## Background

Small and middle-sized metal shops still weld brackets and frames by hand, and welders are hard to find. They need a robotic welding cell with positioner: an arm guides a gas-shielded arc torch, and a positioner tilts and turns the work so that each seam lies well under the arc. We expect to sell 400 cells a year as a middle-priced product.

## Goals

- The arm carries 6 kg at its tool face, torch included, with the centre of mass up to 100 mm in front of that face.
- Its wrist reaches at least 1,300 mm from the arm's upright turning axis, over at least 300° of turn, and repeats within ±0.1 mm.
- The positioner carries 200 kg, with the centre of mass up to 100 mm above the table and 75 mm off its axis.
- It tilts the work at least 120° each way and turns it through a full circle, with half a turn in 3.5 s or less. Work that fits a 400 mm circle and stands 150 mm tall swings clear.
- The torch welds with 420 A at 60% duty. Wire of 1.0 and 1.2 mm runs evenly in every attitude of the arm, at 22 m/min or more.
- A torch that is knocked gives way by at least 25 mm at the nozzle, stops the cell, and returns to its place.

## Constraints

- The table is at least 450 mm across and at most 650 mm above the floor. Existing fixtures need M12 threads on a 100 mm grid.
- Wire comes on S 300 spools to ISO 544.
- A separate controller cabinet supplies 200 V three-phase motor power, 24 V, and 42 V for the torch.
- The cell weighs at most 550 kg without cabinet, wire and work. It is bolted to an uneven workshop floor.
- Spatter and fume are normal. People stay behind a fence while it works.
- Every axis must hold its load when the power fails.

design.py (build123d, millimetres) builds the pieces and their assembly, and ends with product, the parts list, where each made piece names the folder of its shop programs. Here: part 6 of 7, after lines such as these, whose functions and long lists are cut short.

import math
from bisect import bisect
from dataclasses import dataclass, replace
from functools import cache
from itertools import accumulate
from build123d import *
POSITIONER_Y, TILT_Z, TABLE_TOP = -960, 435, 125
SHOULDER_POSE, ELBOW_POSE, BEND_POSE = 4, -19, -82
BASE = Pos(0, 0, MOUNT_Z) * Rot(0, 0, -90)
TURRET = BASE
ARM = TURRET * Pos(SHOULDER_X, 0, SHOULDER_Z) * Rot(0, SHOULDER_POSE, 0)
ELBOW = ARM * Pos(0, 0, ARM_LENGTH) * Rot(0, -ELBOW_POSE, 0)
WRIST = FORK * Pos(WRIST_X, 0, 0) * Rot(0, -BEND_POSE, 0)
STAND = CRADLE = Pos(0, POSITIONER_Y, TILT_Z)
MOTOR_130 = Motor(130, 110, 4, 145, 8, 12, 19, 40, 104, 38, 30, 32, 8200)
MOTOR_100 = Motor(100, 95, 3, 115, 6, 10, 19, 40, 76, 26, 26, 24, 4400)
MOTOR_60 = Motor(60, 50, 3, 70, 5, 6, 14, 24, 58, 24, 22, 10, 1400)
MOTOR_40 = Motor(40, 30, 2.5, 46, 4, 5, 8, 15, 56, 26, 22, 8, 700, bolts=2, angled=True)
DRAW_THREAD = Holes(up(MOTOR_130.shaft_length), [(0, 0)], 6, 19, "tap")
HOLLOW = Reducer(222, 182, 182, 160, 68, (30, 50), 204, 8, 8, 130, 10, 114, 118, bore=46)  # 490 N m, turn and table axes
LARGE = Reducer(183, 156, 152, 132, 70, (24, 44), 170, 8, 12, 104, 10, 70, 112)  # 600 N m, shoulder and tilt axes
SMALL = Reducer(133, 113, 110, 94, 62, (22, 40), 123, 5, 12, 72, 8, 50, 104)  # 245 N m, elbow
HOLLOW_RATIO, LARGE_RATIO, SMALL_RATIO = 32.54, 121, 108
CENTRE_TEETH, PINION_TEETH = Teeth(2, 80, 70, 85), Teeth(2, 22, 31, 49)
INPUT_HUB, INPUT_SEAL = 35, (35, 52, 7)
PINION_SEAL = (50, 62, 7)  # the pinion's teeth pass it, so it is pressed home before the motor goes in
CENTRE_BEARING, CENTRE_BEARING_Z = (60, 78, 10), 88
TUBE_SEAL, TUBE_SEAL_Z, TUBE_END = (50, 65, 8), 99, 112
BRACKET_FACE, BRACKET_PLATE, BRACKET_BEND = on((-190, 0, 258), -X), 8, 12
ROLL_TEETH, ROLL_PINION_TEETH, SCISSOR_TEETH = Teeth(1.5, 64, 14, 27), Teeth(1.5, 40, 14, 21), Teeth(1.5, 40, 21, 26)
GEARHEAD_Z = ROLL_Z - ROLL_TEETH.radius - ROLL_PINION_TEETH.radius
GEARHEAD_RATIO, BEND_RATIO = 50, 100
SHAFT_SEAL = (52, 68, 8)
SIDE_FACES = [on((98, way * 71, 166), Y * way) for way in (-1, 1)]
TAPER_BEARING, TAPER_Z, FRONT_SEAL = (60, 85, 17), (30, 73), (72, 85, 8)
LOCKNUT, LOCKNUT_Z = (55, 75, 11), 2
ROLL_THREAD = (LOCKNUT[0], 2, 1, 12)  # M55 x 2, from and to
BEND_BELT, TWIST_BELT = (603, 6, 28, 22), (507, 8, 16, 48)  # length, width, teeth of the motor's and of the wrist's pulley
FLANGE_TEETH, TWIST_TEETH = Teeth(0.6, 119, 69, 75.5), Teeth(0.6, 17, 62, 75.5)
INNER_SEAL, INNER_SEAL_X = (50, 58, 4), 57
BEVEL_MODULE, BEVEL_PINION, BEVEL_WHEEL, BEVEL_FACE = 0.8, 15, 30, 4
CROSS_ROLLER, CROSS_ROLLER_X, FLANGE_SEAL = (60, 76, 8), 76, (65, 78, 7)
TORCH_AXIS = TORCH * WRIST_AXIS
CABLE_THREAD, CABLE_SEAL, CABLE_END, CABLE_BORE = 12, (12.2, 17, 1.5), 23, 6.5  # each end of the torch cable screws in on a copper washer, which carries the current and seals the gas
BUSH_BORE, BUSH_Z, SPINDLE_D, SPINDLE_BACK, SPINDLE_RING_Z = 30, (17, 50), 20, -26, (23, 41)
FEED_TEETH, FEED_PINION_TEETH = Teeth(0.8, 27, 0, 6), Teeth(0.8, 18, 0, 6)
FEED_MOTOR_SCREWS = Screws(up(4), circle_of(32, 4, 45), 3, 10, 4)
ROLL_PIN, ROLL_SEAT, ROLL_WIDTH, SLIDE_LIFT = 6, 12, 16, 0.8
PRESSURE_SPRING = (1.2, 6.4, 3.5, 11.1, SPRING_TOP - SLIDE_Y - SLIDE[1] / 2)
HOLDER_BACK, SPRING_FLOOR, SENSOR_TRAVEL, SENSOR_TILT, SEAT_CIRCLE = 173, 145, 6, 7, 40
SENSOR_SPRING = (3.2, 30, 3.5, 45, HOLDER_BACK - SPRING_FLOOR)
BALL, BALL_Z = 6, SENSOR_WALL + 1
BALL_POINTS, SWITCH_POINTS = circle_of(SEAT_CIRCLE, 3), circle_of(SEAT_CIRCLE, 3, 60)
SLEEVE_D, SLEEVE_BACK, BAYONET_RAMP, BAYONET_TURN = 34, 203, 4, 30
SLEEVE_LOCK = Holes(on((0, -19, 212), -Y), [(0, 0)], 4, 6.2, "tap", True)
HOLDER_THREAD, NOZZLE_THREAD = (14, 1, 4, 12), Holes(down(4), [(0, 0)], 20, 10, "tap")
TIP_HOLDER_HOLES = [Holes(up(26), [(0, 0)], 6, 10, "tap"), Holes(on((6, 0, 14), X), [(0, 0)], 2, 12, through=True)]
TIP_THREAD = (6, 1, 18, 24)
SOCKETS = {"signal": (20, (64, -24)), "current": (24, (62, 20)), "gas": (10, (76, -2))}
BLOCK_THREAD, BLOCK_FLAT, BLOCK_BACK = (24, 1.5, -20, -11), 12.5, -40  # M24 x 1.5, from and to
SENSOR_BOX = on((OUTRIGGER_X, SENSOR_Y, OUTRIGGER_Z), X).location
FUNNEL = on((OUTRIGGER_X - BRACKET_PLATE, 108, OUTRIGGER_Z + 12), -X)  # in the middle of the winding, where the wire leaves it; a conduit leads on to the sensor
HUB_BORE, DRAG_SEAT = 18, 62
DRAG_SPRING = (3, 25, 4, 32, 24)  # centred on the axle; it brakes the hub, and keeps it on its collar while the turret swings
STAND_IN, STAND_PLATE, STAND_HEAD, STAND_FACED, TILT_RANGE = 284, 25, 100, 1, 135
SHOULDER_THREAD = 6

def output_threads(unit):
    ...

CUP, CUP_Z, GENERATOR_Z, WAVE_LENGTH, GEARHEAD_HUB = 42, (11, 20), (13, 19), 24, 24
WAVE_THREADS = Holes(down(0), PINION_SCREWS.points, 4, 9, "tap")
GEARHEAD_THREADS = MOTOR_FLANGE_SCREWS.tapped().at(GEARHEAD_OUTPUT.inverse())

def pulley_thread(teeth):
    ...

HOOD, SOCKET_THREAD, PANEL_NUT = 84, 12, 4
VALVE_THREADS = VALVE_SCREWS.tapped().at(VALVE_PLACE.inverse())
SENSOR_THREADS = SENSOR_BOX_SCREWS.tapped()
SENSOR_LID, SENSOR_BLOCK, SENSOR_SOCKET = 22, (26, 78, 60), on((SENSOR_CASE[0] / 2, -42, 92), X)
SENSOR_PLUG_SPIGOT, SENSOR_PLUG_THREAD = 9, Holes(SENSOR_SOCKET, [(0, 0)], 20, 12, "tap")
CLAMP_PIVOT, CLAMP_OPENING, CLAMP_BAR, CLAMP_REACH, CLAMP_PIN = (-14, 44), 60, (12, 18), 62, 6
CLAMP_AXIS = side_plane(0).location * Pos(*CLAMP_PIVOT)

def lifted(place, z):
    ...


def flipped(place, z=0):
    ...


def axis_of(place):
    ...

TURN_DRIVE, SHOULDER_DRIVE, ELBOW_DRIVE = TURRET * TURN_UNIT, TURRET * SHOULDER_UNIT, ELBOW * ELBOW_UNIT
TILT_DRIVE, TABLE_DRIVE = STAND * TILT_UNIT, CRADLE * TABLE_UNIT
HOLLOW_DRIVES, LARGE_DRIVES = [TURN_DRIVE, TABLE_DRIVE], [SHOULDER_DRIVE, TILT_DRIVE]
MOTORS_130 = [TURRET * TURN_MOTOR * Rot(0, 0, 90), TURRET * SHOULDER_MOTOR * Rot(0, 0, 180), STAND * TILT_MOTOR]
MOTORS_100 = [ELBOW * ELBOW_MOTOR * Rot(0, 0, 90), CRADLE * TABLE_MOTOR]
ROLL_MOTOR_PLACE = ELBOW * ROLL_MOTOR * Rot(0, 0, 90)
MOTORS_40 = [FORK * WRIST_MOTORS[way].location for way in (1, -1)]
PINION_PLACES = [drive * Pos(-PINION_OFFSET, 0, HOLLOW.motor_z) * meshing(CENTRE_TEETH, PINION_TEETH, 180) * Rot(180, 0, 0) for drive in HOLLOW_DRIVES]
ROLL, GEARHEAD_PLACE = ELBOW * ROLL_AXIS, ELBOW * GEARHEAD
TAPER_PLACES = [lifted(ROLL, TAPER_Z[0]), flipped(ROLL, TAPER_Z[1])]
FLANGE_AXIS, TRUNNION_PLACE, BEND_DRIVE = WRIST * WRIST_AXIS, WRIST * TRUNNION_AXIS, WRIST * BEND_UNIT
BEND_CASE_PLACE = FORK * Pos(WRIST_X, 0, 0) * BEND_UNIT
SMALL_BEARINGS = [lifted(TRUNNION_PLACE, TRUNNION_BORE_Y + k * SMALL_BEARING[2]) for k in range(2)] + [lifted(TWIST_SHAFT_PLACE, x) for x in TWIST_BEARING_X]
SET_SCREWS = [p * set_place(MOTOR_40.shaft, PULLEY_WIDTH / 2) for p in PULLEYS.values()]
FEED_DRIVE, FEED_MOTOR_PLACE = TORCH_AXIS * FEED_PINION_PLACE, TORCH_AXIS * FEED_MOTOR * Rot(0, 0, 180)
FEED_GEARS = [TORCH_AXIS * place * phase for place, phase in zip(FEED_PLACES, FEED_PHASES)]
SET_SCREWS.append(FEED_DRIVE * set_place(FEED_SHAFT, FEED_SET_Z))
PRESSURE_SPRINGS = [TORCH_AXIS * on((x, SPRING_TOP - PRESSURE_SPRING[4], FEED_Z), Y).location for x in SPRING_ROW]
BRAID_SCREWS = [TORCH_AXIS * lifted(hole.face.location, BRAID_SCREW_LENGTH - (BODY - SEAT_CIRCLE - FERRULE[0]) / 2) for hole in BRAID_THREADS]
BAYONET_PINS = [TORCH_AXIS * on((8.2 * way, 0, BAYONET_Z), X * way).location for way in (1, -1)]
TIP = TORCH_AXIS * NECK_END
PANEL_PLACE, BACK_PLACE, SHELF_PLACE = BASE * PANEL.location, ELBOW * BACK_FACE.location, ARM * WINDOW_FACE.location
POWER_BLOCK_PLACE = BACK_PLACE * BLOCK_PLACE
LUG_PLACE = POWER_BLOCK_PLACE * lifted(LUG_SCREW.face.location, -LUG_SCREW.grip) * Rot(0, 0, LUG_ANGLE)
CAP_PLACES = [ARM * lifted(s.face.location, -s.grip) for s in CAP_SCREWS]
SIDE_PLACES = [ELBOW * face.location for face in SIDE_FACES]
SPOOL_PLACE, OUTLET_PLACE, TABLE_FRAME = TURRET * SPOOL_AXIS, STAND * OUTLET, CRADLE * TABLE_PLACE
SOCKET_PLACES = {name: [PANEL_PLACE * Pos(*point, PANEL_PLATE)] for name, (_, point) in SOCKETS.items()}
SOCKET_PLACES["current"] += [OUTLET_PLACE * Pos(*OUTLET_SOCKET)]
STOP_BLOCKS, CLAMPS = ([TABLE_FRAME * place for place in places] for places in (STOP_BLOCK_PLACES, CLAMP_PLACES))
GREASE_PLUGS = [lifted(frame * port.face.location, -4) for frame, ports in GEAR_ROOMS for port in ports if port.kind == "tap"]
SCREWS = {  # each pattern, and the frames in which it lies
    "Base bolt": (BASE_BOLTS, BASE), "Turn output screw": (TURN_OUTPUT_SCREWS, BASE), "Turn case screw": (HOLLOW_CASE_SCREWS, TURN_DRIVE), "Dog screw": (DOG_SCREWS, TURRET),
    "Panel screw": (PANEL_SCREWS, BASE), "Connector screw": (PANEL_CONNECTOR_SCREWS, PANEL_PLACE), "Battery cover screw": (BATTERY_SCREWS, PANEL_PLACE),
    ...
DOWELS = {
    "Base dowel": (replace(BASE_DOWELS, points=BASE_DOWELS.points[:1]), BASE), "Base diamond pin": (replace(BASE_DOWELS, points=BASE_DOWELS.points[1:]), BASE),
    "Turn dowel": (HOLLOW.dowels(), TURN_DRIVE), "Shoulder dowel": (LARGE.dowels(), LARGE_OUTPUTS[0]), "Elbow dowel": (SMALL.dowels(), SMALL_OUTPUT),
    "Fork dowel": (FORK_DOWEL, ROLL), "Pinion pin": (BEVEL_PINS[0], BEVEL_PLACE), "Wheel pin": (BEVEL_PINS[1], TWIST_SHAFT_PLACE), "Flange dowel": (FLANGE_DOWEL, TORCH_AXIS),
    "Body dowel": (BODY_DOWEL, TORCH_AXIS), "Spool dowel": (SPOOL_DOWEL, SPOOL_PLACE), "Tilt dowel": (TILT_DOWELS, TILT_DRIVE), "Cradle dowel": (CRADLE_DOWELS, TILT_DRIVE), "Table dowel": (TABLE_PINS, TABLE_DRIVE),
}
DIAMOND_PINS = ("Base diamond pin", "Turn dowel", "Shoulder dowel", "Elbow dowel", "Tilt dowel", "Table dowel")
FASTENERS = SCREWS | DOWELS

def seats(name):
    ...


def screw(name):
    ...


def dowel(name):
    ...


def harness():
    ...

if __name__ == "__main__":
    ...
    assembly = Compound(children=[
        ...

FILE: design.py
        *[p * screw("Stop block screw") for p in seats("Stop block screw")],  # Stop block screw
        *[p * screw("Clamp screw") for p in seats("Clamp screw")],  # Clamp screw
        *[p * screw("Lifting plug") for p in seats("Lifting plug")],  # Lifting plug
        *[p * screw("Stand screw") for p in seats("Stand screw")],  # Stand screw

        *[p * dowel("Base dowel") for p in seats("Base dowel")],  # Base dowel
        *[p * dowel("Base diamond pin") for p in seats("Base diamond pin")],  # Base diamond pin
        *[p * dowel("Turn dowel") for p in seats("Turn dowel")],  # Turn dowel
        *[p * dowel("Shoulder dowel") for p in seats("Shoulder dowel")],  # Shoulder dowel
        *[p * dowel("Elbow dowel") for p in seats("Elbow dowel")],  # Elbow dowel
        *[p * dowel("Fork dowel") for p in seats("Fork dowel")],  # Fork dowel
        *[p * dowel("Pinion pin") for p in seats("Pinion pin")],  # Pinion pin
        *[p * dowel("Wheel pin") for p in seats("Wheel pin")],  # Wheel pin
        *[p * dowel("Flange dowel") for p in seats("Flange dowel")],  # Flange dowel
        *[p * dowel("Body dowel") for p in seats("Body dowel")],  # Body dowel
        *[p * dowel("Spool dowel") for p in seats("Spool dowel")],  # Spool dowel
        *[p * dowel("Tilt dowel") for p in seats("Tilt dowel")],  # Tilt dowel
        *[p * dowel("Cradle dowel") for p in seats("Cradle dowel")],  # Cradle dowel
        *[p * dowel("Table dowel") for p in seats("Table dowel")],  # Table dowel
    ])

    BLUE, BLACK, GREY = "#17509c paint", "#1b1b1d paint", "#9a9da0 paint"
    TOGGLE_CLAMP = "vertical toggle clamp, 3 kN, locks past centre, with M8 spindle"

    def made(material, finish, *names, **more):
        return {name: {"folder": name.lower().replace(" ", "_"), "material": material, "finish": finish, **more} for name in names}

    def bought(what, finish, material, grams, threads={}, **more):
        """grams: for each of its pieces."""
        return {name: {"bought": what, "finish": finish, "material": material, "grams": g, **({"threads": threads[name]} if name in threads else {}), **more} for name, g in grams.items()}

    def thread(male, d, pitch, start, end):
        return [{"male": male, "d": d, "pitch": pitch, "from": [0, 0, start], "to": [0, 0, end]}]

    def servo(motor, what):
        f, g = motor.frame, motor.grams
        return {**bought(what, BLACK, "steel", {f"Stator {f}": 0.58 * g, f"Brake {f}": 0.16 * g}), **bought(what, "#3a3b3e paint", "aluminium", {f"Encoder {f}": 0.04 * g}),
                **bought(what, "steel", "steel", {f"Rotor {f}": 0.22 * g}, {f"Rotor {f}": DRAW_THREAD.listed()} if motor.shaft == 19 else {})}

    def reducer(size, unit, what, case, carrier, cycloid, crank, gear):
        return {**bought(what, BLUE, "steel", {f"{size} case": case}),
                **bought(what, "steel", "steel", {f"{size} carrier": carrier, f"{size} disc": cycloid, f"{size} crank": crank, **gear}, {f"{size} carrier": output_threads(unit).listed()})}

    def seal(name, size, grams, rubber="NBR"):
        return bought("rotary lip seal {} x {} x {} {}".format(*size, rubber), "black rubber", f"rubber {rubber}", {name: grams})

    def bearing(name, what, inner, outer):
        return bought(what, "steel", "bearing steel 100Cr6", {f"{name} inner ring": inner, f"{name} outer ring": outer})

    def socket(name, what, finish, grams):
        d = SOCKETS[name.lower()][0]
        return {**bought(what, finish, "brass", {f"{name} socket": grams}, {f"{name} socket": thread(True, d, 1, 0, -SOCKET_THREAD)}),
                **bought(f"panel nut M{d}x1", "brass", "brass", {f"{name} socket nut": d / 3}, {f"{name} socket nut": thread(False, d, 1, 0, PANEL_NUT)})}

    def pulley(name, teeth):
        return bought(f"timing pulley HTD 3M, {teeth} teeth, bore 8", "aluminium", "aluminium", {name: round(teeth ** 2 / 48)}, {name: pulley_thread(teeth).listed()})

    def of(*names):
        """The copies of these pieces; a name with a number is that copy."""
        return [copy for name in names for copy in (of(*name) if isinstance(name, list) else [name] if name.rpartition("-")[2].isdigit()
                                                    else numbered(name, *range(1, len(seats(name)) + 1)) if name in FASTENERS else [f"{name}-1"])]

    def numbered(name, *numbers):
        return [f"{name}-{k}" for k in numbers]

    def motor_body(frame, k):
        return [f"{part} {frame}-{k}" for part in ("Stator", "Brake", "Encoder")]

    def carrier(size, k):
        return [f"{size} carrier-{k}", *numbered(f"{size} disc", 2 * k - 1, 2 * k), *numbered(f"{size} crank", 3 * k - 2, 3 * k - 1, 3 * k)]

    def hinge(name, parent, place, span=None, moves=None, **more):
        return {"name": name, "type": "hinge", "on": parent, "moves": moves or name, "at": list(place.position), "axis": list(axis_of(place)), **({"range": span} if span else {}), **more}

    def slide(name, parent, place, span):
        return {**hinge(name, parent, place, span), "type": "slide"}

    def couple(follows, drive, ratio, *between, **more):
        return {"follows": follows, "drive": drive, "ratio": ratio, "between": of(*between), **more}

    def spring(copy, place, length, first, second):
        return {"copy": copy, "from": [first, list(place.position)], "to": [second, list(lifted(place, length).position)]}

    def drive(joint, frame, k, rated, peak, speed, **more):
        return {"joint": joint, "by": [f"Stator {frame}-{k}", f"Rotor {frame}-{k}"], "rated": rated, "peak": peak, "speed": speed, "brake": True, **more}

    def put(place, travel, *names, **more):
        """They come from the +z side of place, or from the other if travel is negative."""
        return {"put": [name for name in names if name[0] == "@"] or of(*names), "from": list(axis_of(place) * math.copysign(1, travel)), "travel": abs(travel), **more}

    def first(*names):
        return {"put": of(*names)}

    def fasten(*names):
        return [put(seats(name)[0], FASTENERS[name][0].length + 2, name) for name in names]

    def singly(name):
        """One screw a step."""
        return [put(place, SCREWS[name][0].length + 2, f"{name}-{k}") for k, place in enumerate(seats(name), 1)]

    def group(name, *steps):
        return {"group": name, "steps": list(steps)}

    def moves(frame, *steps):
        return [list((frame * Pos(*step)).position - frame.position) for step in steps]

    def set_screw(k):
        return put(SET_SCREWS[k - 1], 24 if k == 4 else 14, f"Set screw-{k}")

    def grease(*numbers):
        return [put(GREASE_PLUGS[k - 1], 16, f"Grease plug-{k}") for k in numbers]

    def hollow_drive(k, name, frame, motor):
        """The reducer from one side of its housing, the motor and its pinion from the other."""
        place, shaft = HOLLOW_DRIVES[k - 1], PINION_PLACES[k - 1]
        return [put(place, -130, f"Tube seal-{k}"), put(place, -130, f"Centre inner ring-{k}", f"Centre outer ring-{k}"),
                group(f"{name} reducer", first(f"Hollow case-{k}", carrier("Hollow", k), f"Centre gear-{k}"), put(place, 60, f"Hollow O-ring-{k}")),
                put(place, -140, f"@{name} reducer"), *fasten(f"{name} case screw"),
                put(shaft, -20, f"Pinion seal-{k}"),
                group(f"{name} motor", first(f"Drive pinion-{k}"), put(shaft, -50, motor_body(frame, motor), f"Rotor {frame}-{motor}"), put(shaft, 20, f"Pinion washer-{k}"), *fasten(f"{name} pinion screw")),
                put(shaft, -160, f"@{name} motor"), *singly(f"{name} motor screw")]

    def coaxial_drive(size, name, place, frame, motor, seal_number):
        return [put(place, 60, f"Input seal-{seal_number}"),
                group(f"{name} reducer", first(f"{size} case", carrier(size, 1), f"{size} input gear"), put(place, 60, f"{size} O-ring")), put(place, -120, f"@{name} reducer"),
                *fasten(f"{name} case screw"), put(place, 140, motor_body(frame, motor), f"Rotor {frame}-{motor}"), *fasten(f"{name} motor screw"),
                put(place, -55, f"Draw washer-{seal_number}"), *fasten(f"{name} draw screw", f"{name} dowel")]

    def wrist_motor(k, name):
        place = MOTORS_40[k - 1]
        return [group(f"{name} motor", first(motor_body(40, k), f"Rotor 40-{k}"), put(place, 20, f"Motor plate-{k}"), *fasten(f"{name} motor screw"),
                      put(place, 20, f"{name} motor pulley"), set_screw(2 * k - 1)), put(place, 115, f"@{name} motor"), *fasten(f"{name} plate screw")]

    def fit_socket(name, k=1):
        place = SOCKET_PLACES[name.lower()][k - 1]
        return [put(place, 25, f"{name} socket-{k}"), put(place, -20, f"{name} socket nut-{k}")]

    product = {
        "name": "Robotic welding cell with positioner",
        "yearly": 400,
        "pieces": {
            **made("cast iron", BLUE, "Base", "Cradle"),
            **made("aluminium A356", BLUE, "Turret", "Lower arm", "Elbow casing", "Roll housing", "Fork", "Left fork cover", "Right fork cover", "Wrist housing"),
            **made("mild steel S235", BLUE, "Pedestal foot", "Pedestal column", "Pedestal top", "Positioner foot", "Beam", "Drive stand", "Idler stand", "Drive plate"),
            **made("structural steel S355", BLUE, "Stop dog"),
            **made("mild steel S235", "steel", "Stop pin"),
            **made("mild steel S235", BLACK, "Spool bracket", "Outrigger", "Outlet bracket"),
            **made("mild steel S235", "#8b8a86 steel", "Table"),
            **made("mild steel S235", "#a9aaad steel", "Stop block"),
            **made("steel DC01", BLUE, "Shoulder cap", "Elbow cap", "Side cover", "Back cover", "Belly plate", "Idler cap"),
            **made("steel DC01", GREY, "Feed box", "Arm shelf"),
            **made("steel DC01", "zinc steel", "Connector plate", "Battery cover", "Motor plate", "Spool cap", "Bearing retainer", "Shelf stay"),
            **made("alloy steel 42CrMo4", "steel", "Drive pinion", "Roll shaft", "Roll gear", "Roll pinion", "Scissor gear", "Twist input shaft", "Twist shaft", "Flange gear", "Lash ring", "Flange", "Feed pinion", "Feed gear"),
            **made("steel C45", "steel", "Trunnion", "Idler trunnion", "Spool axle", "Shaft collar", "Scissor hub"),
            **made("steel C45", BLUE, "Drive hub"),
            **made("tool steel O1", "steel", "Feed roll"),
            **made("aluminium 6061-T6", "aluminium", "Tilt spacer", "Tilt adapter", "Roll motor flange", "Twist spacer", "Pilot cap"),
            **made("aluminium 6061-T6", BLUE, "Bearing ring", "Idler housing"),
            **made("aluminium 6061-T6", "#4a4c52 anodised aluminium", "Torch body", "Sensor housing"),
            **made("stainless steel 303", "stainless steel", "Bayonet sleeve"),
            **made("brass C360", "brass", "Pressure slide", "Rotary spindle", "Neck holder", "Neck plug"),
            **made("brass C360", "brass", "Power block", threads=thread(True, *BLOCK_THREAD)),
            **made("brass C360", "brass", "Tip holder", threads=TIP_HOLDER_HOLES[0].listed() + thread(True, *HOLDER_THREAD)),
            **made("phosphor bronze", "phosphor bronze", "Contact bush"),
            **made("copper", "copper", "Earth ring"),
            **made("copper", "#6c6c72 nickel", "Neck", "Gas nozzle"),
            **made("copper", "copper", "Contact tip", threads=thread(True, *TIP_THREAD)),
            **made("acetal (POM)", "black plastic", "Spool hub"),
            **made("phenolic laminate", "#2b2622 plastic", "Torch adapter", "Table insulator", "Screw bush", "Brush holder", "Block insulator"),
            **made("PTFE", "white plastic", "Sleeve jacket"),
            **made("PA6-GF30 V0", "#45474f plastic", "Torch lid", "Torch shell"),
            **made("PC-ABS V0", "#45474f plastic", "Block cover"),
            **made("PA6", "#45474f plastic", "Cable guide"),
            **made("rubber NBR", "black rubber", "Fork gasket"),
            **made("spring steel", "steel", "Pressure spring", "Sensor spring", "Drag spring", "Brush spring", "Scissor spring"),
            **made("FR4", "green", "Battery board", "Feed board"),
            **servo(MOTOR_130, "AC servo motor 1.3 kW 200 V, wound for up to 5000 rpm, 130 frame, 24 V brake, absolute encoder"),
            **servo(MOTOR_100, "AC servo motor 750 W 200 V, 100 frame, 24 V brake, absolute encoder"),
            **servo(MOTOR_60, "AC servo motor 200 W 200 V, 60 frame, 24 V brake, absolute encoder"),
            **servo(MOTOR_40, "AC servo motor 100 W 200 V, 40 frame, 24 V brake, absolute encoder, angled plugs"),
            **reducer("Hollow", HOLLOW, "hollow cycloidal reducer 490 N m, 32.54:1", 5050, 4340, 1010, 160, {"Centre gear": 2500}),
            **reducer("Large", LARGE, "cycloidal reducer 600 N m, 121:1", 3840, 3000, 700, 200, {"Large input gear": 220}),
            **reducer("Small", SMALL, "cycloidal reducer 245 N m, 108:1", 1700, 1300, 180, 90, {"Small input gear": 220}),
            **bought("strain wave gearhead size 17, 50:1, 11 N m", "steel", "steel", {"Gearhead case": 480, "Gearhead flexspline": 150, "Gearhead generator": 110},
                     {"Gearhead case": GEARHEAD_THREADS.listed(), "Gearhead flexspline": WAVE_THREADS.listed()}),
            **bought("strain wave unit size 17, 100:1, 16 N m, with input shaft", "steel", "steel", {"Bend unit case": 300, "Bend flexspline": 150, "Bend generator": 60}, {"Bend flexspline": WAVE_THREADS.listed()}),
            **bought("wire feed DC gear motor 42 V 90 W, 1.2 N m at 570 rpm, with two-channel encoder, both insulated from the case for 1.5 kV", "#3a3b45 paint", "steel", {"Feed motor": 480, "Feed motor shaft": 6}, {"Feed motor": FEED_MOTOR_SCREWS.tapped().listed()}),
            **bearing("Centre", "ball bearing 6812, 60 x 78 x 10", 48, 58), **bearing("Wrist", "ball bearing 6809 2RS, 45 x 58 x 7", 18, 22),
            **bearing("Flange", "crossed roller bearing 60 x 76 x 8", 42, 50), **bearing("Idler", "self-aligning ball bearing 2212 2RS, 60 x 110 x 28", 480, 600),
            **bought("taper roller bearing 32912, 60 x 85 x 17", "steel", "bearing steel 100Cr6", {"Taper cone": 170, "Taper cup": 110}),
            **seal("Input seal", INPUT_SEAL, 12, "FKM"), **seal("Tube seal", TUBE_SEAL, 16), **seal("Roll back seal", SHAFT_SEAL, 18), **seal("Roll front seal", FRONT_SEAL, 20), **seal("Flange seal", FLANGE_SEAL, 16),
            **seal("Pinion seal", PINION_SEAL, 14, "FKM"), **seal("Inner seal", INNER_SEAL, 5),
            **bought("polyurethane tube 32 x 21.5, 90 Shore A, 42 long", "black rubber", "TPU", {"Stop buffer": 21}),
            **bought("silicone plug for a counterbore of 34", "#55585c rubber", "silicone", {"Table plug": 7}),
            **pulley("Bend motor pulley", BEND_BELT[2]), **pulley("Bend pulley", BEND_BELT[3]), **pulley("Twist motor pulley", TWIST_BELT[2]), **pulley("Twist pulley", TWIST_BELT[3]),
            **bought("timing belt HTD 603-3M-6", "black rubber", "rubber", {"Bend belt": 9}), **bought("timing belt HTD 507-3M-8", "black rubber", "rubber", {"Twist belt": 10}),
            **bought("hardened and lapped bevel gear, module 0.8, 15 teeth", "steel", "case-hardening steel 16MnCr5", {"Bevel pinion": 4}),
            **bought("hardened and lapped bevel gear, module 0.8, 30 teeth", "steel", "case-hardening steel 16MnCr5", {"Bevel wheel": 12}),
            **bought("shim ring DIN 988 5 x 10 x 0.5", "steel", "steel", {"Pinion shim": 0.2}), **bought("shim ring DIN 988 6 x 12 x 0.5", "steel", "steel", {"Wheel shim": 0.3}),
            **bought("bearing shim ring 70 x 75.8 x 0.5, from a set in steps of 0.02", "steel", "steel", {"Flange shim": 2.6}),
            **bought("locknut KM 11, M55x2", "steel", "steel", {"Locknut": 160}, {"Locknut": thread(False, *ROLL_THREAD[:2], 0, LOCKNUT[2])}),
            **bought("parallel key DIN 6885 A 6 x 6 x 12", "steel", "steel", {"Roll key": 3}),
            **bought("bonded sealing washer 6.6 x 28 x 2, steel and NBR", "steel", "steel", {"Pinion washer": 8}), **bought("bonded sealing washer 6.7 x 11 x 1, steel and NBR", "steel", "steel", {"Draw washer": 0.4}),
            **bought("heavy washer DIN 7349 M8", "zinc steel", "steel", {"Idler washer": 9}), **bought("large washer ISO 7093 M10", "zinc steel", "steel", {"Table washer": 12}),
            **bought("sintered bronze bush 6 x 8 x 15, oil-filled", "bronze", "sintered bronze", {"Roll bush": 2}),
            **bought("hardened shoulder screw 6 x 16, M4", "blackened steel", "steel", {"Roll pin": 6}, {"Roll pin": thread(True, 4, 0.7, 0, -SHOULDER_THREAD)}),
            **bought("hardened shoulder screw 6 x 6, M4", "blackened steel", "steel", {"Slide pin": 4}, {"Slide pin": thread(True, 4, 0.7, 0, -SHOULDER_THREAD)}),
            **bought("grommet for a 30 hole in 2 sheet", "black rubber", "rubber", {"Grommet": 4}), **bought("grommet for a 30 hole in 4 sheet", "black rubber", "rubber", {"Shelf grommet": 4}),
            **bought("grommet for an 18 hole in 3 sheet", "black rubber", "rubber", {"Box grommet": 2}), **bought("cable bush for a 40 hole in 25 plate", "black rubber", "rubber", {"Stand bush": 12}),
            **bought("grommet for a 40 hole in 2 sheet", "black rubber", "rubber", {"Idler grommet": 6}),
            **bought(TOGGLE_CLAMP, "zinc steel", "steel", {"Clamp base": 210, "Clamp lever": 320}), **bought(TOGGLE_CLAMP, "#b8232a plastic", "PVC", {"Clamp grip": 45}),
            **bought("heavy-duty connector size 10 B, modular insert 400 V with contacts of 40 A and 10 A, with hood", "#55585c paint", "aluminium", {"Connector": 410}),
            **socket("Signal", "round socket M20, 12 pins, 60 V 8 A", "nickel", 40), **socket("Current", "insulated welding current socket 70 mm2, 420 A", "black plastic", 110), **socket("Gas", "gas quick coupling M10", "brass", 18),
            **bought("cell holder AA with solder pins", "black plastic", "PP", {"Cell holder": 4}), **bought("lithium thionyl cell AA 3.6 V", "#6b3fa0 plastic", "steel", {"Battery": 18}),
            **bought("gas valve 24 V 4 W with flow sensor, in its box", GREY, "aluminium", {"Valve box": 600}, {"Valve box": VALVE_THREADS.listed()}),
            **bought("wire end sensor 24 V, in its box", BLACK, "aluminium", {"Wire end sensor": 1800}, {"Wire end sensor": SENSOR_THREADS.listed() + SENSOR_PLUG_THREAD.listed()}),
            **bought("screw-in cable plug M20x1.5, 4 pins", "nickel", "brass", {"Sensor plug": 60}, {"Sensor plug": thread(True, 20, 1.5, 0, -SENSOR_PLUG_SPIGOT)}),
            **bought("through-bore slip ring, bore 22, 2 circuits 10 A and 6 circuits 2 A", "black plastic", "PBT", {"Slip ring rotor": 18, "Slip ring stator": 32}),
            **bought("louvred contact band for a 20 bore, silvered, 500 A", "silver", "copper", {"Contact band": 3}, flexible=True),
            **bought("insulating sleeve 14 x 1, glass braid and silicone", "#5c5c62 rubber", "silicone", {"Neck sleeve": 12}),
            **bought("plunger switch 6 mm with insulating body and plunger, forced opening, 24 V 0.1 A", "black plastic", "PBT", {"Collision switch": 2}),
            **bought("cable lug 70 mm2, M8", "copper", "copper", {"Cable lug": 36}),
            **bought("crimped end M12 of the coaxial torch cable, 50 mm2", "brass", "brass", {"Cable end": 42}, {"Cable end": thread(True, CABLE_THREAD, 1.75, 0, -12)}),
            **bought("copper sealing washer DIN 7603 12 x 17 x 1.5", "copper", "copper", {"Cable seal": 1.5}),
            **bought("tinned copper ferrule for a braid of 16 mm2", "tin", "copper", {"Braid ferrule": 1}),
            **bought("copper-graphite earth brush 22 x 32 with an insulated lead of 25 mm2, 110 A", "#6b4a3a paint", "copper", {"Earth brush": 65}),
            **bought("screw-on nozzle insulator M14x1 and M20x1.5, silicone-bonded mica for 500 C", "#b9ae98 paint", "mica", {"Nozzle insulator": 9},
                     {"Nozzle insulator": thread(False, *HOLDER_THREAD[:2], 2, 12) + thread(True, NOZZLE_THREAD.d, 1.5, 4, 12)}),
            **bought("wire inlet funnel M12 with a socket for the conduit", "black plastic", "PA6", {"Wire funnel": 8}, {"Wire funnel": thread(True, 12, 1.75, 0, -BRACKET_PLATE)}),
            **bought("panel nut M24x1.5", "brass", "brass", {"Block nut": 8}, {"Block nut": thread(False, *BLOCK_THREAD[:2], 0, PANEL_NUT)}),
            **bought("push-in fitting M5 for 6 hose", "nickel", "brass", {"Gas fitting": 6}, {"Gas fitting": thread(True, 5, 0.8, 0, -5)}),
            **bought("wire conduit coupling M8 with insulating body", "black plastic", "PA6", {"Wire coupling": 15}, {"Wire coupling": thread(True, 8, 1.25, 0, -6)}),
            **bought("spool S 300 of ISO 544 with 15 kg of 1.0 welding wire", "#2c2a24 plastic", "steel", {"Wire spool": 15700}, prop=True),
            **bought("tacked lap joint, 6 plate", "steel", "steel", {"Coupon": 4060}, prop=True),
            **{name: {"bought": size} for name, size in {
                "Twist inner ring": "BEARING 688", "Twist outer ring": "BEARING 688", "Pilot inner ring": "BEARING 695", "Pilot outer ring": "BEARING 695",
                "Hollow O-ring": "ORING 179x2", "Large O-ring": "ORING 153x2", "Small O-ring": "ORING 110x2", "Output O-ring": "ORING 30x2", "Spindle O-ring": "ORING 16x2",
                "Battery standoff": "STANDOFF M3x20", "Feed standoff": "STANDOFF M3x12", "Axle washer": "ISO7089 M12", "Axle nut": "ISO7040 M12", "Housing dowel": "ISO2338 6x16",
                "Bayonet pin": "ISO2338 4x8", "Neck pin": "ISO2338 2.5x8", "Seat ball": "BALL 6", "Set screw": "ISO4026 M3x3", "Pressure screw": "ISO4026 M8x6", "Braid screw": "ISO4026 M5x12", "Levelling nut": "ISO4032 M16",
                "Sleeve screw": "ISO4026 M4x6", "Grease plug": "ISO4026 M8x8", "Plug O-ring": "ORING 12x2", "Drive O-ring": "ORING 18x2"}.items()},
            **{name: {"bought": pattern.size} for name, (pattern, *_) in FASTENERS.items()},
            **{name: bought("hardened and ground diamond locating pin {0.d} x {0.length}".format(pin := DOWELS[name][0]), "steel", "steel", {name: round(pin.d ** 2 * pin.length / 200)})[name] for name in DIAMOND_PINS},
            **bought("diamond locating pin 10 x 26 of epoxy glass laminate", "#b7c48a plastic", "FR4", {"Table dowel": 4}),
            **bought("nylon button head screw M4x10", "black plastic", "PA6", {"Torch lid screw": 0.2, "Torch shell screw": 0.2},
                     {f"Torch {half} screw": thread(True, 4, 0.7, 0, -10) for half in ("lid", "shell")}),
        },
        "bodies": {
            "frame": of("Pedestal foot", "Base", "Positioner foot"),
            "turret": of("Turret", "Hollow case", "Hollow O-ring", "Centre outer ring", "Tube seal", "Turn case screw", "Stop dog", "Dog screw", motor_body(130, 1), motor_body(130, 2), "Pinion seal", "Input seal",
                         "Turn motor screw", "Shoulder motor screw", "Large case", "Large O-ring", "Shoulder case screw", "Spool bracket", "Spool bracket screw", "Outrigger", "Outrigger screw",
                         "Wire funnel", "Wire end sensor", "Sensor plug", "Wire sensor screw", "Spool axle", numbered("Axle washer", 1, 2), numbered("Axle nut", 1, 2), "Drag spring", numbered("Grease plug", 1, 2, 3, 4)),
            "turn gear": of("Centre gear", "Centre inner ring"),
            "turn rotor": of("Rotor 130", "Drive pinion", "Pinion washer", "Turn pinion screw"),
            "spool": of("Spool hub", "Spool cap", "Spool cap screw", "Spool dowel", "Wire spool"),
            "shoulder rotor": of("Rotor 130-2", "Large input gear", "Draw washer", "Shoulder draw screw"),
            "arm": of("Lower arm", carrier("Large", 1), carrier("Small", 1), "Shoulder output screw", "Elbow output screw", "Shoulder cap", "Elbow cap", "Shoulder cap screw", "Elbow cap screw",
                      numbered("Grommet", 1, 2), "Arm shelf", "Shelf screw", "Shelf grommet", "Valve box", "Valve screw", "Shelf stay", "Stay screw", "Shoulder dowel", "Elbow dowel", numbered("Output O-ring", 1, 3)),
            "elbow": of("Elbow casing", "Small case", "Small O-ring", "Elbow case screw", motor_body(100, 1), "Input seal-3", "Elbow motor screw", numbered("Side cover", 1, 2), numbered("Grommet", 3, 4),
                        "Right cover screw", "Left cover screw", "Back cover", "Back cover screw", "Box grommet", "Feed box", "Feed box screw", "Feed board", "Feed board screw", numbered("Feed standoff", 1, 2, 3, 4),
                        "Block insulator", "Block screw", "Power block", "Cable lug", "Lug screw", "Gas fitting", "Wire coupling", "Gearhead case", "Gearhead screw", "Roll motor flange", "Motor flange screw",
                        motor_body(60, 1), "Roll motor screw", "Roll housing", "Roll housing screw", numbered("Housing dowel", 1, 2), numbered("Taper cup", 1, 2), "Roll back seal", "Roll front seal",
                        numbered("Grease plug", 5, 6, 7, 8), "Block nut", "Block cover", "Block cover screw", "Cable seal", "Cable end"),
            "elbow rotor": of("Rotor 100", "Small input gear", "Draw washer-3", "Elbow draw screw"),
            "roll pinion": of("Roll pinion", "Scissor gear", "Scissor hub", numbered("Scissor spring", *range(1, 7)), "Gearhead flexspline", "Roll pinion screw"),
            "roll rotor": of("Rotor 60", "Gearhead generator"),
            "fork": of("Fork", "Roll shaft", "Roll gear", "Roll key", "Locknut", numbered("Taper cone", 1, 2), "Fork screw", "Fork dowel", "Cable guide", "Guide screw", "Left fork cover", "Right fork cover",
                       numbered("Fork gasket", 1, 2), "Left fork screw", "Right fork screw", numbered("Motor plate", 1, 2), "Bend plate screw", "Twist plate screw", motor_body(40, 1), motor_body(40, 2),
                       "Bend motor screw", "Twist motor screw", "Bend belt", "Twist belt", "Bend unit case", "Bend case screw", "Wrist outer ring"),
            "bend rotor": of("Rotor 40", "Bend motor pulley", "Set screw"),
            "bend input": of("Bend generator", "Bend pulley", "Set screw-2"),
            "twist rotor": of("Rotor 40-2", "Twist motor pulley", "Set screw-3"),
            "wrist": of("Wrist housing", "Bend flexspline", "Bend output screw", "Trunnion", "Bearing retainer", "Trunnion screw", "Wrist inner ring", numbered("Twist outer ring", 1, 2, 3, 4, 5), "Twist spacer",
                        "Pilot cap", "Pilot outer ring", "Inner seal", "Flange outer ring", "Flange shim", "Bearing ring", "Ring screw", "Flange seal", numbered("Grease plug", 13, 14)),
            "twist input": of("Twist input shaft", "Bevel pinion", "Pinion pin", "Pinion shim", "Twist pulley", "Shaft collar", "Set screw-4", "Pilot inner ring", numbered("Twist inner ring", 1, 2)),
            "twist shaft": of("Twist shaft", "Bevel wheel", "Wheel pin", "Wheel shim", "Shaft collar-2", numbered("Twist inner ring", 3, 4, 5)),
            "torch": of("Flange", "Flange gear", "Lash ring", "Flange gear screw", "Flange inner ring", "Flange dowel", "Torch adapter", "Adapter screw", "Body dowel", "Torch body", "Torch body screw", "Contact bush",
                        "Torch lid", "Torch shell", "Torch lid screw", "Torch shell screw", "Feed motor", "Feed motor screw", numbered("Roll pin", 1, 2), "Slide pin",
                        numbered("Pressure spring", 1, 2), numbered("Pressure screw", 1, 2), numbered("Braid ferrule", 1, 2, 3), numbered("Braid screw", 1, 2, 3),
                        "Sensor housing", "Sensor housing screw", "Sensor spring", numbered("Seat ball", 1, 2, 3), numbered("Collision switch", 1, 2, 3), "Slip ring stator"),
            "swivel": of("Rotary spindle", "Contact band", "Slip ring rotor", "Drive O-ring", numbered("Spindle O-ring", 1, 2), "Cable seal-2", "Cable end-2"),
            "feed": of("Feed motor shaft", "Feed pinion", "Set screw-5"),
            "pressure": of("Pressure slide", numbered("Roll pin", 3, 4)),
            **{f"feed roll {k}": of(f"Feed gear-{k}", f"Feed roll-{k}", f"Roll bush-{k}") for k in (1, 2, 3, 4)},
            "neck": of("Neck holder", numbered("Bayonet pin", 1, 2), "Neck plug", "Neck pin", "Plug O-ring", "Bayonet sleeve", "Sleeve jacket", "Sleeve screw", numbered("Braid ferrule", 4, 5, 6),
                       "Neck", "Neck sleeve", "Tip holder", "Contact tip", "Nozzle insulator", "Gas nozzle"),
            "tilt rotor": of("Rotor 130-3", "Large input gear-2", "Draw washer-2", "Tilt draw screw"),
            "cradle": of("Cradle", carrier("Large", 2), "Drive hub", "Output O-ring-2", "Drive plate", "Hub screw", "Tilt dowel", "Cradle screw", "Cradle dowel", "Lifting plug", "Idler trunnion", "Idler screw", "Idler inner ring",
                         "Belly plate", "Belly screw", "Grommet-5", "Hollow case-2", "Hollow O-ring-2",
                         "Centre outer ring-2", "Tube seal-2", "Table case screw", motor_body(100, 2), "Pinion seal-2", "Table motor screw", numbered("Grease plug", 11, 12),
                         *[numbered(name, 1, 2, 3, 4) for name in ("Brush holder", "Earth brush", "Brush spring")]),
            "table gear": of("Centre gear-2", "Centre inner ring-2"),
            "table rotor": of("Rotor 100-2", "Drive pinion-2", "Pinion washer-2", "Table pinion screw"),
            "table": of("Table", carrier("Hollow", 2), "Table insulator", *[numbered(name, *range(1, 9)) for name in ("Screw bush", "Table washer", "Table plug")], "Table screw", "Table dowel",
                        "Earth ring", "Earth ring screw", "Coupon", numbered("Stop block", 1, 2), "Stop block screw", numbered("Clamp base", 1, 2), "Clamp screw"),
            **{f"clamp {k}": of(f"Clamp lever-{k}", f"Clamp grip-{k}") for k in (1, 2)},
        },
        "joins": [
            *[[*of(a, b), "weld"] for a, b in (("Pedestal foot", "Pedestal column"), ("Pedestal column", "Pedestal top"), ("Positioner foot", "Drive stand"), ("Positioner foot", "Idler stand"),
                                               ("Beam", "Drive stand"), ("Beam", "Idler stand"))],
            *[[copy, *of(seat), "press"] for seat, *copies in (
                ("Connector plate", numbered("Battery standoff", 1, 2, 3, 4)), ("Back cover", numbered("Feed standoff", 1, 2, 3, 4)),
                ("Pedestal top", "Base dowel", "Base diamond pin"), ("Base", "Stop pin"), ("Stop pin", "Stop buffer"), ("Hollow carrier", "Turn dowel"), ("Large carrier", "Shoulder dowel"), ("Small carrier", "Elbow dowel"),
                ("Large carrier-2", "Tilt dowel"), ("Hollow carrier-2", "Table dowel"), ("Table", numbered("Table plug", *range(1, 9))), ("Spool hub", "Spool dowel"),
                ("Turret", "Tube seal", "Centre outer ring", "Pinion seal", "Input seal"), ("Tilt adapter", "Input seal-2"),
                ("Cradle", "Tube seal-2", "Centre outer ring-2", "Pinion seal-2", "Cradle dowel", numbered("Brush holder", 1, 2, 3, 4)),
                ("Centre gear", "Centre inner ring"), ("Centre gear-2", "Centre inner ring-2"), ("Idler trunnion", "Idler inner ring"),
                ("Elbow casing", "Input seal-3", "Roll back seal", "Housing dowel", "Housing dowel-2"), ("Roll housing", "Taper cup", "Taper cup-2", "Roll front seal"),
                ("Roll shaft", "Taper cone", "Taper cone-2", "Fork dowel"), ("Trunnion", "Wrist inner ring", "Twist outer ring", "Twist outer ring-2"),
                ("Wrist housing", "Pilot cap", "Inner seal"), ("Pilot cap", "Pilot outer ring"),
                ("Twist input shaft", "Twist inner ring", "Twist inner ring-2", "Pinion pin"), ("Twist shaft", numbered("Twist inner ring", 3, 4, 5), "Wheel pin"),
                ("Bevel pinion", "Pinion pin"), ("Bevel wheel", "Wheel pin"), ("Bearing ring", "Flange seal"), ("Flange", "Flange inner ring", "Flange dowel"), ("Bayonet sleeve", "Sleeve jacket"),
                ("Drive O-ring", "Slip ring rotor"), ("Torch body", "Contact bush", "Body dowel"), ("Sensor housing", numbered("Seat ball", 1, 2, 3)), ("Neck holder", "Bayonet pin", "Bayonet pin-2"), ("Neck plug", "Neck pin", "Neck"),
                *[(f"Feed gear-{k}", f"Feed roll-{k}", f"Roll bush-{k}") for k in (1, 2, 3, 4)]) for copy in of(*copies)],
            *[[*of(a, b), "snap"] for a, b in (("Grommet", "Shoulder cap"), ("Grommet-2", "Elbow cap"), ("Grommet-3", "Side cover"), ("Grommet-4", "Side cover-2"), ("Grommet-5", "Belly plate"),
                                               ("Shelf grommet", "Arm shelf"), ("Box grommet", "Back cover"), ("Stand bush", "Drive stand"), ("Stand bush-2", "Idler stand"), ("Idler grommet", "Idler cap"), ("Battery", "Cell holder"))],
            [*of("Cell holder", "Battery board"), "solder"], [*of("Coupon", "Table"), "rests"],
            *[[*of(a, b), "glue"] for a, b in (("Twist spacer", "Wrist housing"), *[(f"Twist outer ring-{k}", "Wrist housing") for k in (3, 4, 5)], ("Wrist outer ring", "Fork"), ("Pilot inner ring", "Twist input shaft"),
                                               ("Slip ring stator", "Torch adapter"), *[(f"Collision switch-{k}", "Sensor housing") for k in (1, 2, 3)])],  # retaining compound
            *[[f"Grease plug-{k}", *of(seat), "glue"] for k, seat in enumerate(["Turret"] * 4 + ["Elbow casing"] * 2 + ["Roll housing"] * 2 + ["Tilt adapter"] * 2 + ["Cradle"] * 2 + ["Wrist housing"] * 2, 1)],  # thread sealant
            [*of("Tip holder", "Neck"), "solder"], *[[*of(f"Braid ferrule-{k}", "Neck holder"), "solder"] for k in (4, 5, 6)],  # with silver, by torch
        ],
        "joints": [
            hinge("turn", "frame", lifted(TURN_DRIVE, 12), [-170, 170], "turret"),
            # The ranges are the joints' own; the controller keeps the arm off positioner, floor and spool, which it would meet 75 degrees back
            hinge("shoulder", "turret", lifted(SHOULDER_DRIVE, 12), [-90 - SHOULDER_POSE, 155 - SHOULDER_POSE], "arm", after={"turn": -90, "elbow": 90}),
            hinge("elbow", "arm", flipped(ELBOW_DRIVE, 12), [-85 - ELBOW_POSE, 150 - ELBOW_POSE]),
            hinge("roll", "elbow", TAPER_PLACES[0], [-150, 150], "fork"),
            hinge("bend", "fork", TRUNNION_PLACE, [-135 - BEND_POSE, 90 - BEND_POSE], "wrist"),
            hinge("twist", "wrist", lifted(FLANGE_AXIS, CROSS_ROLLER_X), [-210, 210], "torch"),
            hinge("tilt", "frame", lifted(TILT_DRIVE, 12), [-TILT_RANGE, TILT_RANGE], "cradle", after={"shoulder": -25}),
            hinge("table", "cradle", flipped(TABLE_DRIVE, 12), [-360, 360], after={"shoulder": -25}),
            hinge("turn gear", "turret", lifted(TURN_DRIVE, CENTRE_BEARING_Z)), hinge("turn rotor", "turret", flipped(PINION_PLACES[0])),
            hinge("shoulder rotor", "turret", flipped(MOTORS_130[1])), hinge("elbow rotor", "elbow", MOTORS_100[0]),
            hinge("roll pinion", "elbow", GEARHEAD_PLACE), hinge("roll rotor", "elbow", ROLL_MOTOR_PLACE),
            hinge("bend input", "fork", flipped(BEND_CASE_PLACE, WAVE_LENGTH)), hinge("bend rotor", "fork", flipped(MOTORS_40[0])),
            hinge("twist shaft", "wrist", SMALL_BEARINGS[2]), hinge("twist input", "wrist", SMALL_BEARINGS[0]), hinge("twist rotor", "fork", MOTORS_40[1]),
            hinge("tilt rotor", "frame", flipped(MOTORS_130[2])), hinge("table gear", "cradle", flipped(TABLE_DRIVE, CENTRE_BEARING_Z)), hinge("table rotor", "cradle", PINION_PLACES[1]),
            hinge("spool", "turret", lifted(SPOOL_PLACE, 30), holds_by=of("Drag spring", "Spool hub")),
            *[hinge(f"clamp {k}", "table", place * CLAMP_AXIS, [0, CLAMP_OPENING], holds_by=of(f"Clamp base-{k}", f"Clamp lever-{k}")) for k, place in enumerate(CLAMPS, 1)],
            hinge("swivel", "torch", lifted(TORCH_AXIS, BUSH_Z[0])),  # the torch cable holds it still while the torch turns
            hinge("feed", "torch", FEED_MOTOR_PLACE),
            slide("pressure", "torch", PRESSURE_SPRINGS[1], [0, SLIDE_LIFT]),
            *[hinge(f"feed roll {k}", "torch" if k < 3 else "pressure", place) for k, place in enumerate(FEED_GEARS, 1)],
            # A knock from the front pushes the neck back; one from the side tips it on its balls, here about the first, and the nozzle gives way by 30
            {**hinge("neck", "torch", TORCH_AXIS * Pos(*BALL_POINTS[0], BALL_Z), {"slide": [-SENSOR_TRAVEL, 0], "turn": [0, SENSOR_TILT]}), "type": "turn-slide", "about": list(-TORCH_AXIS.y_axis.direction)},
        ],
        "stops": [{"joint": "pressure", "at": 0, "between": of("Pressure slide", "Slide pin")}, {"joint": "neck.slide", "at": 0, "between": of("Neck holder", "Seat ball")},
                  {"joint": "neck.slide", "at": -SENSOR_TRAVEL, "between": of("Neck holder", "Torch body")},
                  *[{"joint": f"clamp {k}", "at": at, "between": of(f"Clamp lever-{k}", other)} for k in (1, 2) for at, other in ((0, "Coupon"), (CLAMP_OPENING, f"Clamp base-{k}"))]],
        "couples": [
            couple("turn gear", "turn", -HOLLOW_RATIO, "Centre gear", "Hollow carrier", unit=True),
            couple("turn rotor", "turn gear", -CENTRE_TEETH.count / PINION_TEETH.count, "Drive pinion", "Centre gear"),
            couple("shoulder rotor", "shoulder", LARGE_RATIO, "Large input gear", "Large carrier", unit=True),
            couple("elbow rotor", "elbow", -SMALL_RATIO, "Small input gear", "Small carrier", unit=True),
            couple("roll pinion", "roll", -ROLL_TEETH.count / ROLL_PINION_TEETH.count, "Roll pinion", "Roll gear"),
            couple("roll rotor", "roll pinion", -GEARHEAD_RATIO, "Gearhead generator", "Gearhead flexspline", unit=True),
            couple("bend input", "bend", -BEND_RATIO, "Bend generator", "Bend flexspline", unit=True),
            couple("bend rotor", "bend input", BEND_BELT[3] / BEND_BELT[2], "Bend motor pulley", "Bend pulley", belt="Bend belt-1"),
            couple("twist shaft", "twist", -FLANGE_TEETH.count / TWIST_TEETH.count, "Twist shaft", "Flange gear"),
            couple("twist input", "twist shaft", -BEVEL_WHEEL / BEVEL_PINION, "Bevel pinion", "Bevel wheel"),
            couple("twist rotor", "twist input", TWIST_BELT[3] / TWIST_BELT[2], "Twist motor pulley", "Twist pulley", belt="Twist belt-1"),
            couple("tilt rotor", "tilt", LARGE_RATIO, "Large input gear-2", "Large carrier-2", unit=True),
            couple("table gear", "table", HOLLOW_RATIO, "Centre gear-2", "Hollow carrier-2", unit=True),
            couple("table rotor", "table gear", -CENTRE_TEETH.count / PINION_TEETH.count, "Drive pinion-2", "Centre gear-2"),
            *[couple(f"feed roll {k}", "feed", -FEED_PINION_TEETH.count / FEED_TEETH.count, f"Feed gear-{k}", "Feed pinion") for k in (1, 2)],
            *[couple(f"feed roll {k + 2}", f"feed roll {k}", -1, f"Feed gear-{k + 2}", f"Feed gear-{k}") for k in (1, 2)],
        ],
        "springs": [
            *[spring(f"Pressure spring-{k}", place, PRESSURE_SPRING[4], "pressure", "torch") for k, place in enumerate(PRESSURE_SPRINGS, 1)],
            spring("Sensor spring-1", lifted(TORCH_AXIS, SPRING_FLOOR), SENSOR_SPRING[4], "torch", "neck"),
            spring("Drag spring-1", lifted(SPOOL_PLACE, DRAG_SEAT), DRAG_SPRING[4], "spool", "turret"),
        ],
        "drives": [
            drive("turn", 130, 1, 490, 1225, 230), drive("shoulder", 130, 2, 600, 1500, 200), drive("elbow", 100, 1, 205, 612, 230),
            drive("roll", 60, 1, 17, 36, 430), drive("bend", 40, 1, 16, 37, 430), drive("twist", 40, 2, 10, 20, 630, **{"with": "bend"}),
            drive("tilt", 130, 3, 600, 1500, 70), drive("table", 100, 2, 225, 675, 70),
            {"joint": "feed", "by": of("Feed motor", "Feed motor shaft"), "rated": 1.2, "peak": 2.5, "speed": 3400},
        ],
        "tools": [{"on": "Flange-1", "at": list(TORCH_AXIS.position), "payload_kg": 6}, {"on": "Table-1", "at": list(lifted(CRADLE, TABLE_TOP).position), "payload_kg": 200}],
        "carries": [{"on": ["Table-1"], "newtons": 1960}],
        # Supply, from the controller's cabinet, which holds the fuses, the amplifiers and the stop circuit; the cell works behind a fence
        #   200 V three-phase, one amplifier an axis: 1.3 kW motors (turn, shoulder, tilt) 11 A, 28 A peak; 750 W (elbow, table) 4.4 A, 13 A peak;
        #     200 W (roll) 1.6 A, 5.8 A peak; 100 W (bend, twist) 0.9 A, 2.9 A peak. One cable a motor. Connector-1 has 9 contacts of 40 A for turn, shoulder and elbow, and 12 of 10 A for the wrist;
        #     Connector-3 has 6 of 40 A for tilt and table, and 20 of 10 A. Earth runs from each connector's own terminal to its plate, and in each motor cable to the motor's frame.
        #   24 V 4 A for the brakes, one switched output an axis: on Connector-2 (36 contacts of 10 A) and Connector-3, then in the motor cables.
        #   5 V 1.2 A for the eight absolute encoders and their serial lines: Connector-2 and Connector-3, one cable an encoder. The battery board holds the arm's counts with 3.6 V;
        #     the positioner's are held by the controller's cell, on two contacts of Connector-3. Counts that are lost are set again at the zero marks.
        #   42 V 6 A and RS-485 on the signal socket for the feed board, whose bridge drives the feed motor (2.1 A, 4.5 A peak, limited at 5 A) through the slip ring's two circuits of 10 A.
        #     24 V 0.5 A on the same socket for the gas valve and the wire end sensor.
        #   The three collision switches lie in series in the 24 V stop circuit, on two cores of their own through slip ring, feed board (copper only) and signal socket.
        #     The stop circuit drops the amplifiers' contactors, the brakes, the 42 V and the arc.
        #   Welding current, 420 A at 60% duty and under 113 V: current socket, cable, lug, power block, screwed end, torch cable, screwed end, spindle, contact band, bush, torch body,
        #     clamped ferrules, braids, soldered ferrules, neck holder, plug, neck, tip, arc, table, earth ring, four brushes, their leads, the positioner's socket.
        #   Gas: coupling, hose, valve, hose, power block, torch cable, spindle, tube, neck holder, neck, tip holder, nozzle.
        "cables": harness(),

        "order": [
            first("Pedestal foot"), put(BASE, 100, "Pedestal column"), put(BASE, 100, "Pedestal top"), put(BASE, 5, numbered("Levelling nut", 1, 2, 3, 4)), *fasten("Levelling screw", "Base dowel", "Base diamond pin"),
            group("waist", first("Turret"), *hollow_drive(1, "Turn", 130, 1),
                  *fasten("Turn dowel"), group("base", first("Base"), put(BASE, 40, "Stop pin"), put(BASE, 50, "Stop buffer")), put(BASE, -120, "@base"), *fasten("Turn output screw")),
            put(BASE, 200, "@waist"), *singly("Base bolt"), put(seats("Dog screw")[0], 30, "Stop dog"), *fasten("Dog screw"),
            group("panel", first("Connector plate"), put(PANEL_PLACE, 25, numbered("Battery standoff", 1, 2, 3, 4)), *fit_socket("Signal"), *fit_socket("Current"), *fit_socket("Gas"),
                  put(PANEL_PLACE, 30, "Connector"), put(PANEL_PLACE, 30, "Connector-2"), *fasten("Connector screw"),
                  group("battery board", first("Battery board"), put(PANEL_PLACE, 20, "Cell holder")), put(PANEL_PLACE, -30, "@battery board"), *fasten("Battery board screw"),
                  put(PANEL_PLACE, 40, "Battery"), put(PANEL_PLACE, 100, "Battery cover"), *fasten("Battery cover screw")),
            put(PANEL_PLACE, 50, "@panel"), *fasten("Panel screw"),
            *coaxial_drive("Large", "Shoulder", SHOULDER_DRIVE, 130, 2, 1),
            group("lower arm", first("Lower arm"), put(SHOULDER_DRIVE, 10, numbered("Output O-ring", 1, 3))), put(SHOULDER_DRIVE, -50, "@lower arm"), *fasten("Shoulder output screw"),
            group("elbow", first("Elbow casing"), *coaxial_drive("Small", "Elbow", ELBOW_DRIVE, 100, 1, 3), put(ROLL, 20, "Roll back seal"), put(ROLL, 20, numbered("Housing dowel", 1, 2)),
                  put(ROLL, 60, "Gearhead case", "Gearhead flexspline", "Gearhead generator"), *fasten("Gearhead screw"), put(ROLL, 20, "Roll pinion"),
                  put(ROLL, 10, numbered("Scissor spring", *range(1, 7))), put(ROLL, 10, "Scissor gear"), put(ROLL, 12, "Scissor hub"), *fasten("Roll pinion screw"),
                  {**first("Roll motor flange"), "path": moves(ELBOW, (-50, 0, 0), (0, 0, SIDE_FACES[0].origin.Z - GEARHEAD_Z), (0, 130, 0))}, *fasten("Motor flange screw"),
                  {**first(motor_body(60, 1), "Rotor 60"), "path": moves(ELBOW, (-28, 0, 0), (0, 0, 30), (-200, 0, 0))},
                  put(ROLL, -200, "Roll motor screw"),
                  group("roll head", first("Roll shaft"), put(ROLL, -100, "Taper cone-2", "Taper cup-2"), put(ROLL, -110, "Roll housing"), put(ROLL, -70, "Taper cone", "Taper cup"),
                        {**first("Roll key"), "path": moves(ROLL, (5, 0, 0), (0, 0, -50))}, put(ROLL, -50, "Roll gear"), put(ROLL, -30, "Locknut"), put(ROLL, 20, "Roll front seal")),
                  # The roll gear enters the scissor gear first, is turned against the braked motor until the springs are wound, and goes home
                  put(ROLL, 40, "@roll head"), *fasten("Roll housing screw")),
            put(ELBOW_DRIVE, 60, "@elbow"), *fasten("Elbow output screw"), *grease(*range(1, 9)),
            *fasten("Fork dowel"), put(ROLL, 30, "Fork"), *fasten("Fork screw"), put(ROLL, 400, "Cable guide"), *fasten("Guide screw"),
            group("wrist", first("Wrist housing"), put(FLANGE_AXIS, 30, "Inner seal"), *grease(13, 14)),
            put(ROLL, 150, "@wrist"), put(BEND_DRIVE, 40, "Bend unit case", "Bend flexspline", "Bend generator"), *fasten("Bend case screw", "Bend output screw"),
            group("pilot", first("Pilot cap"), put(TRUNNION_PLACE, 10, "Pilot inner ring", "Pilot outer ring")), put(TRUNNION_PLACE, 50, "@pilot"),
            *[{**first(name), "path": moves(WRIST, (-9, 0, 0), (0, -45, 0))} for name in ("Shaft collar-2", "Wheel shim", "Bevel wheel")],
            group("twist shaft", first("Twist shaft"), *[put(FLANGE_AXIS, -60, f"Twist inner ring-{k}", f"Twist outer ring-{k}") for k in (5, 4)], put(FLANGE_AXIS, -50, "Twist spacer"),
                  put(FLANGE_AXIS, -20, "Twist inner ring-3", "Twist outer ring-3")),
            put(FLANGE_AXIS, 80, "@twist shaft"), put(seats("Wheel pin")[0], 36, "Wheel pin"),
            group("flange", first("Flange"), *fasten("Flange dowel"), put(FLANGE_AXIS, -15, "Flange inner ring", "Flange outer ring"), put(FLANGE_AXIS, -15, "Flange gear"), put(FLANGE_AXIS, -15, "Lash ring"),
                  *fasten("Flange gear screw")),
            put(FLANGE_AXIS, 30, "@flange"), put(FLANGE_AXIS, 30, "Flange shim"), put(FLANGE_AXIS, 30, "Bearing ring"), *fasten("Ring screw"), put(FLANGE_AXIS, 20, "Flange seal"),
            group("trunnion", first("Trunnion"), put(TRUNNION_PLACE, -20, "Wrist inner ring", "Wrist outer ring"),
                  put(TRUNNION_PLACE, 15, "Twist inner ring", "Twist outer ring"), put(TRUNNION_PLACE, 15, "Twist inner ring-2", "Twist outer ring-2"),
                  group("bevel shaft", first("Twist input shaft"), put(TRUNNION_PLACE, -40, "Pinion shim"), put(TRUNNION_PLACE, -40, "Bevel pinion"), *fasten("Pinion pin")), put(TRUNNION_PLACE, -40, "@bevel shaft")),
            put(TRUNNION_PLACE, 50, "@trunnion"), put(TRUNNION_PLACE, 20, "Bearing retainer"), *fasten("Trunnion screw"), put(TRUNNION_PLACE, 20, "Shaft collar"),
            put(TRUNNION_PLACE, 15, "Twist pulley"), set_screw(4), put(BEND_DRIVE, 15, "Bend pulley"), set_screw(2),
            *wrist_motor(1, "Bend"), *wrist_motor(2, "Twist"),
            {**first("Bend belt"), "in_place": "wound"}, {**first("Twist belt"), "in_place": "wound"},  # closed belts, laid on with the motor pulley and tensioned by the slots
            put(BEND_DRIVE, 25, "Fork gasket"), put(BEND_DRIVE, 25, "Left fork cover"), put(TRUNNION_PLACE, 25, "Fork gasket-2"), put(TRUNNION_PLACE, 25, "Right fork cover"), *fasten("Left fork screw", "Right fork screw"),
            *[step for k, (name, place) in enumerate(zip(("Shoulder cap", "Elbow cap", "Side cover", "Side cover-2"), CAP_PLACES + SIDE_PLACES), 1) for step in (put(place, 20, name), put(place, 20, f"Grommet-{k}"))],
            *fasten("Shoulder cap screw", "Elbow cap screw", "Right cover screw", "Left cover screw"),
            put(SHELF_PLACE, 20, "Arm shelf"), *fasten("Shelf screw"), put(ARM, 20, "Shelf grommet"), put(SHELF_PLACE, 60, "Valve box"),
            put(seats("Stay screw")[0], 130, "Shelf stay"), *fasten("Stay screw", "Valve screw"),
            group("back cover", first("Back cover"), put(BACK_PLACE, 15, "Box grommet"), put(BACK_PLACE, -15, numbered("Feed standoff", 1, 2, 3, 4)), put(BACK_PLACE, 20, "Feed board"), *fasten("Feed board screw"),
                  put(BACK_PLACE, 20, "Block insulator"), *fasten("Block screw"), put(BACK_PLACE, 60, "Power block"), put(BACK_PLACE, -35, "Block nut"),
                  put(BACK_PLACE, -5, "Cable seal"), put(BACK_PLACE, -15, "Cable end"),  # the block is turned onto the cable's end before its nut is tightened
                  {**first("Gas fitting"), "path": moves(POWER_BLOCK_PLACE, (0, 10, 0), (0, 0, 80))}, put(LUG_PLACE, 20, "Cable lug"), *fasten("Lug screw"), put(BACK_PLACE, 10, "Wire coupling")),
            put(BACK_PLACE, 80, "@back cover"), *fasten("Back cover screw"),
            put(BACK_PLACE, 30, "Feed box"), *fasten("Feed box screw"), put(BACK_PLACE, 90, "Block cover"), *fasten("Block cover screw"),
            group("adapter", first("Torch adapter"), put(TORCH_AXIS, -20, "Slip ring stator", "Slip ring rotor")), put(TORCH_AXIS, 20, "@adapter"), *fasten("Adapter screw"),
            group("torch", first("Torch body"), put(TORCH_AXIS, -50, "Contact bush"), *fasten("Body dowel"),
                  group("spindle", first("Rotary spindle"), put(TORCH_AXIS, -35, "Drive O-ring"), put(TORCH_AXIS, 30, "Spindle O-ring"), {**first("Contact band"), "in_place": "wound"}, put(TORCH_AXIS, 15, "Spindle O-ring-2")), put(TORCH_AXIS, -50, "@spindle"),
                  put(TORCH_AXIS, -5, "Cable seal-2"), put(TORCH_AXIS, -15, "Cable end-2"),  # the cable's end is drawn out through the slip ring, and the spindle turned onto it
                  group("feed motor", first("Feed motor", "Feed motor shaft"), put(FEED_DRIVE, 20, "Feed pinion"), set_screw(5)), put(FEED_DRIVE, -40, "@feed motor"), *fasten("Feed motor screw"),
                  put(FEED_DRIVE, 60, "Pressure slide"), put(FEED_DRIVE, 60, "Slide pin"),
                  *[step for k in (1, 2, 3, 4) for step in (group(f"feed roll {k}", first(f"Feed gear-{k}"), put(FEED_DRIVE, 12, f"Feed roll-{k}"), put(FEED_DRIVE, 18, f"Roll bush-{k}")),
                                                              {"put": [f"@feed roll {k}"], "path": moves(TORCH_AXIS, *[(0, 1, 0)] * (k > 2), (60, 0, 0))}, put(FEED_DRIVE, 60, f"Roll pin-{k}"))],
                  put(PRESSURE_SPRINGS[0], 30, numbered("Pressure spring", 1, 2)), put(PRESSURE_SPRINGS[0], 20, numbered("Pressure screw", 1, 2)),
                  put(TORCH_AXIS, 30, "Sensor spring"), put(TORCH_AXIS, 30, numbered("Braid ferrule", 1, 2, 3)),  # they hang on the holder's braids, and are clamped before the housing is drawn down
                  *[put(place, 16, f"Braid screw-{k}") for k, place in enumerate(BRAID_SCREWS, 1)],
                  group("sensor", first("Sensor housing"), put(TORCH_AXIS, -40, numbered("Seat ball", 1, 2, 3)), put(TORCH_AXIS, 15, numbered("Collision switch", 1, 2, 3)),
                        group("holder", first("Neck holder"), put(TORCH_AXIS, -10, numbered("Braid ferrule", 4, 5, 6))), put(TORCH_AXIS, -70, "@holder"),
                        *[put(place, 12, f"Bayonet pin-{k}") for k, place in enumerate(BAYONET_PINS, 1)]), put(TORCH_AXIS, 40, "@sensor"), *fasten("Sensor housing screw")),
            put(TORCH_AXIS, 90, "@torch"), *singly("Torch body screw"),
            put(FEED_DRIVE, 50, "Torch lid"), put(FEED_DRIVE, -100, "Torch shell"), *fasten("Torch lid screw", "Torch shell screw"),
            group("neck plug", first("Neck plug"), put(TORCH_AXIS, -20, "Neck pin"), put(TORCH_AXIS, -16, "Plug O-ring")), put(TORCH_AXIS, 20, "@neck plug"),
            put(TORCH_AXIS, 45, "Bayonet sleeve", turn={"at": list(TORCH_AXIS.position), "axis": list(axis_of(TORCH_AXIS)), "angle": -BAYONET_TURN}),
            put(TORCH_AXIS, 45, "Sleeve jacket"), put(TORCH_AXIS * SLEEVE_LOCK.face.location, 10, "Sleeve screw"),
            # The neck is pressed into its plug at the bench, with sleeve and jacket loose on it, and changed as one
            group("neck", first("Neck"), put(TIP, 12, "Tip holder"), {**first("Neck sleeve"), "along": "Neck-1"}), put(TORCH_AXIS, 15, "@neck"),
            put(TIP, 10, "Contact tip"), put(TIP, 60, "Nozzle insulator"), put(TIP, 55, "Gas nozzle"),
            put(seats("Spool bracket screw")[0], 40, "Spool bracket"), *fasten("Spool bracket screw"), put(SPOOL_PLACE, 30, "Outrigger"), *fasten("Outrigger screw"), put(TURRET * FUNNEL.location, 20, "Wire funnel"),
            put(BASE, 100, "Wire end sensor"), *fasten("Wire sensor screw"), put(TURRET * SENSOR_BOX * SENSOR_SOCKET.location, 30, "Sensor plug"),
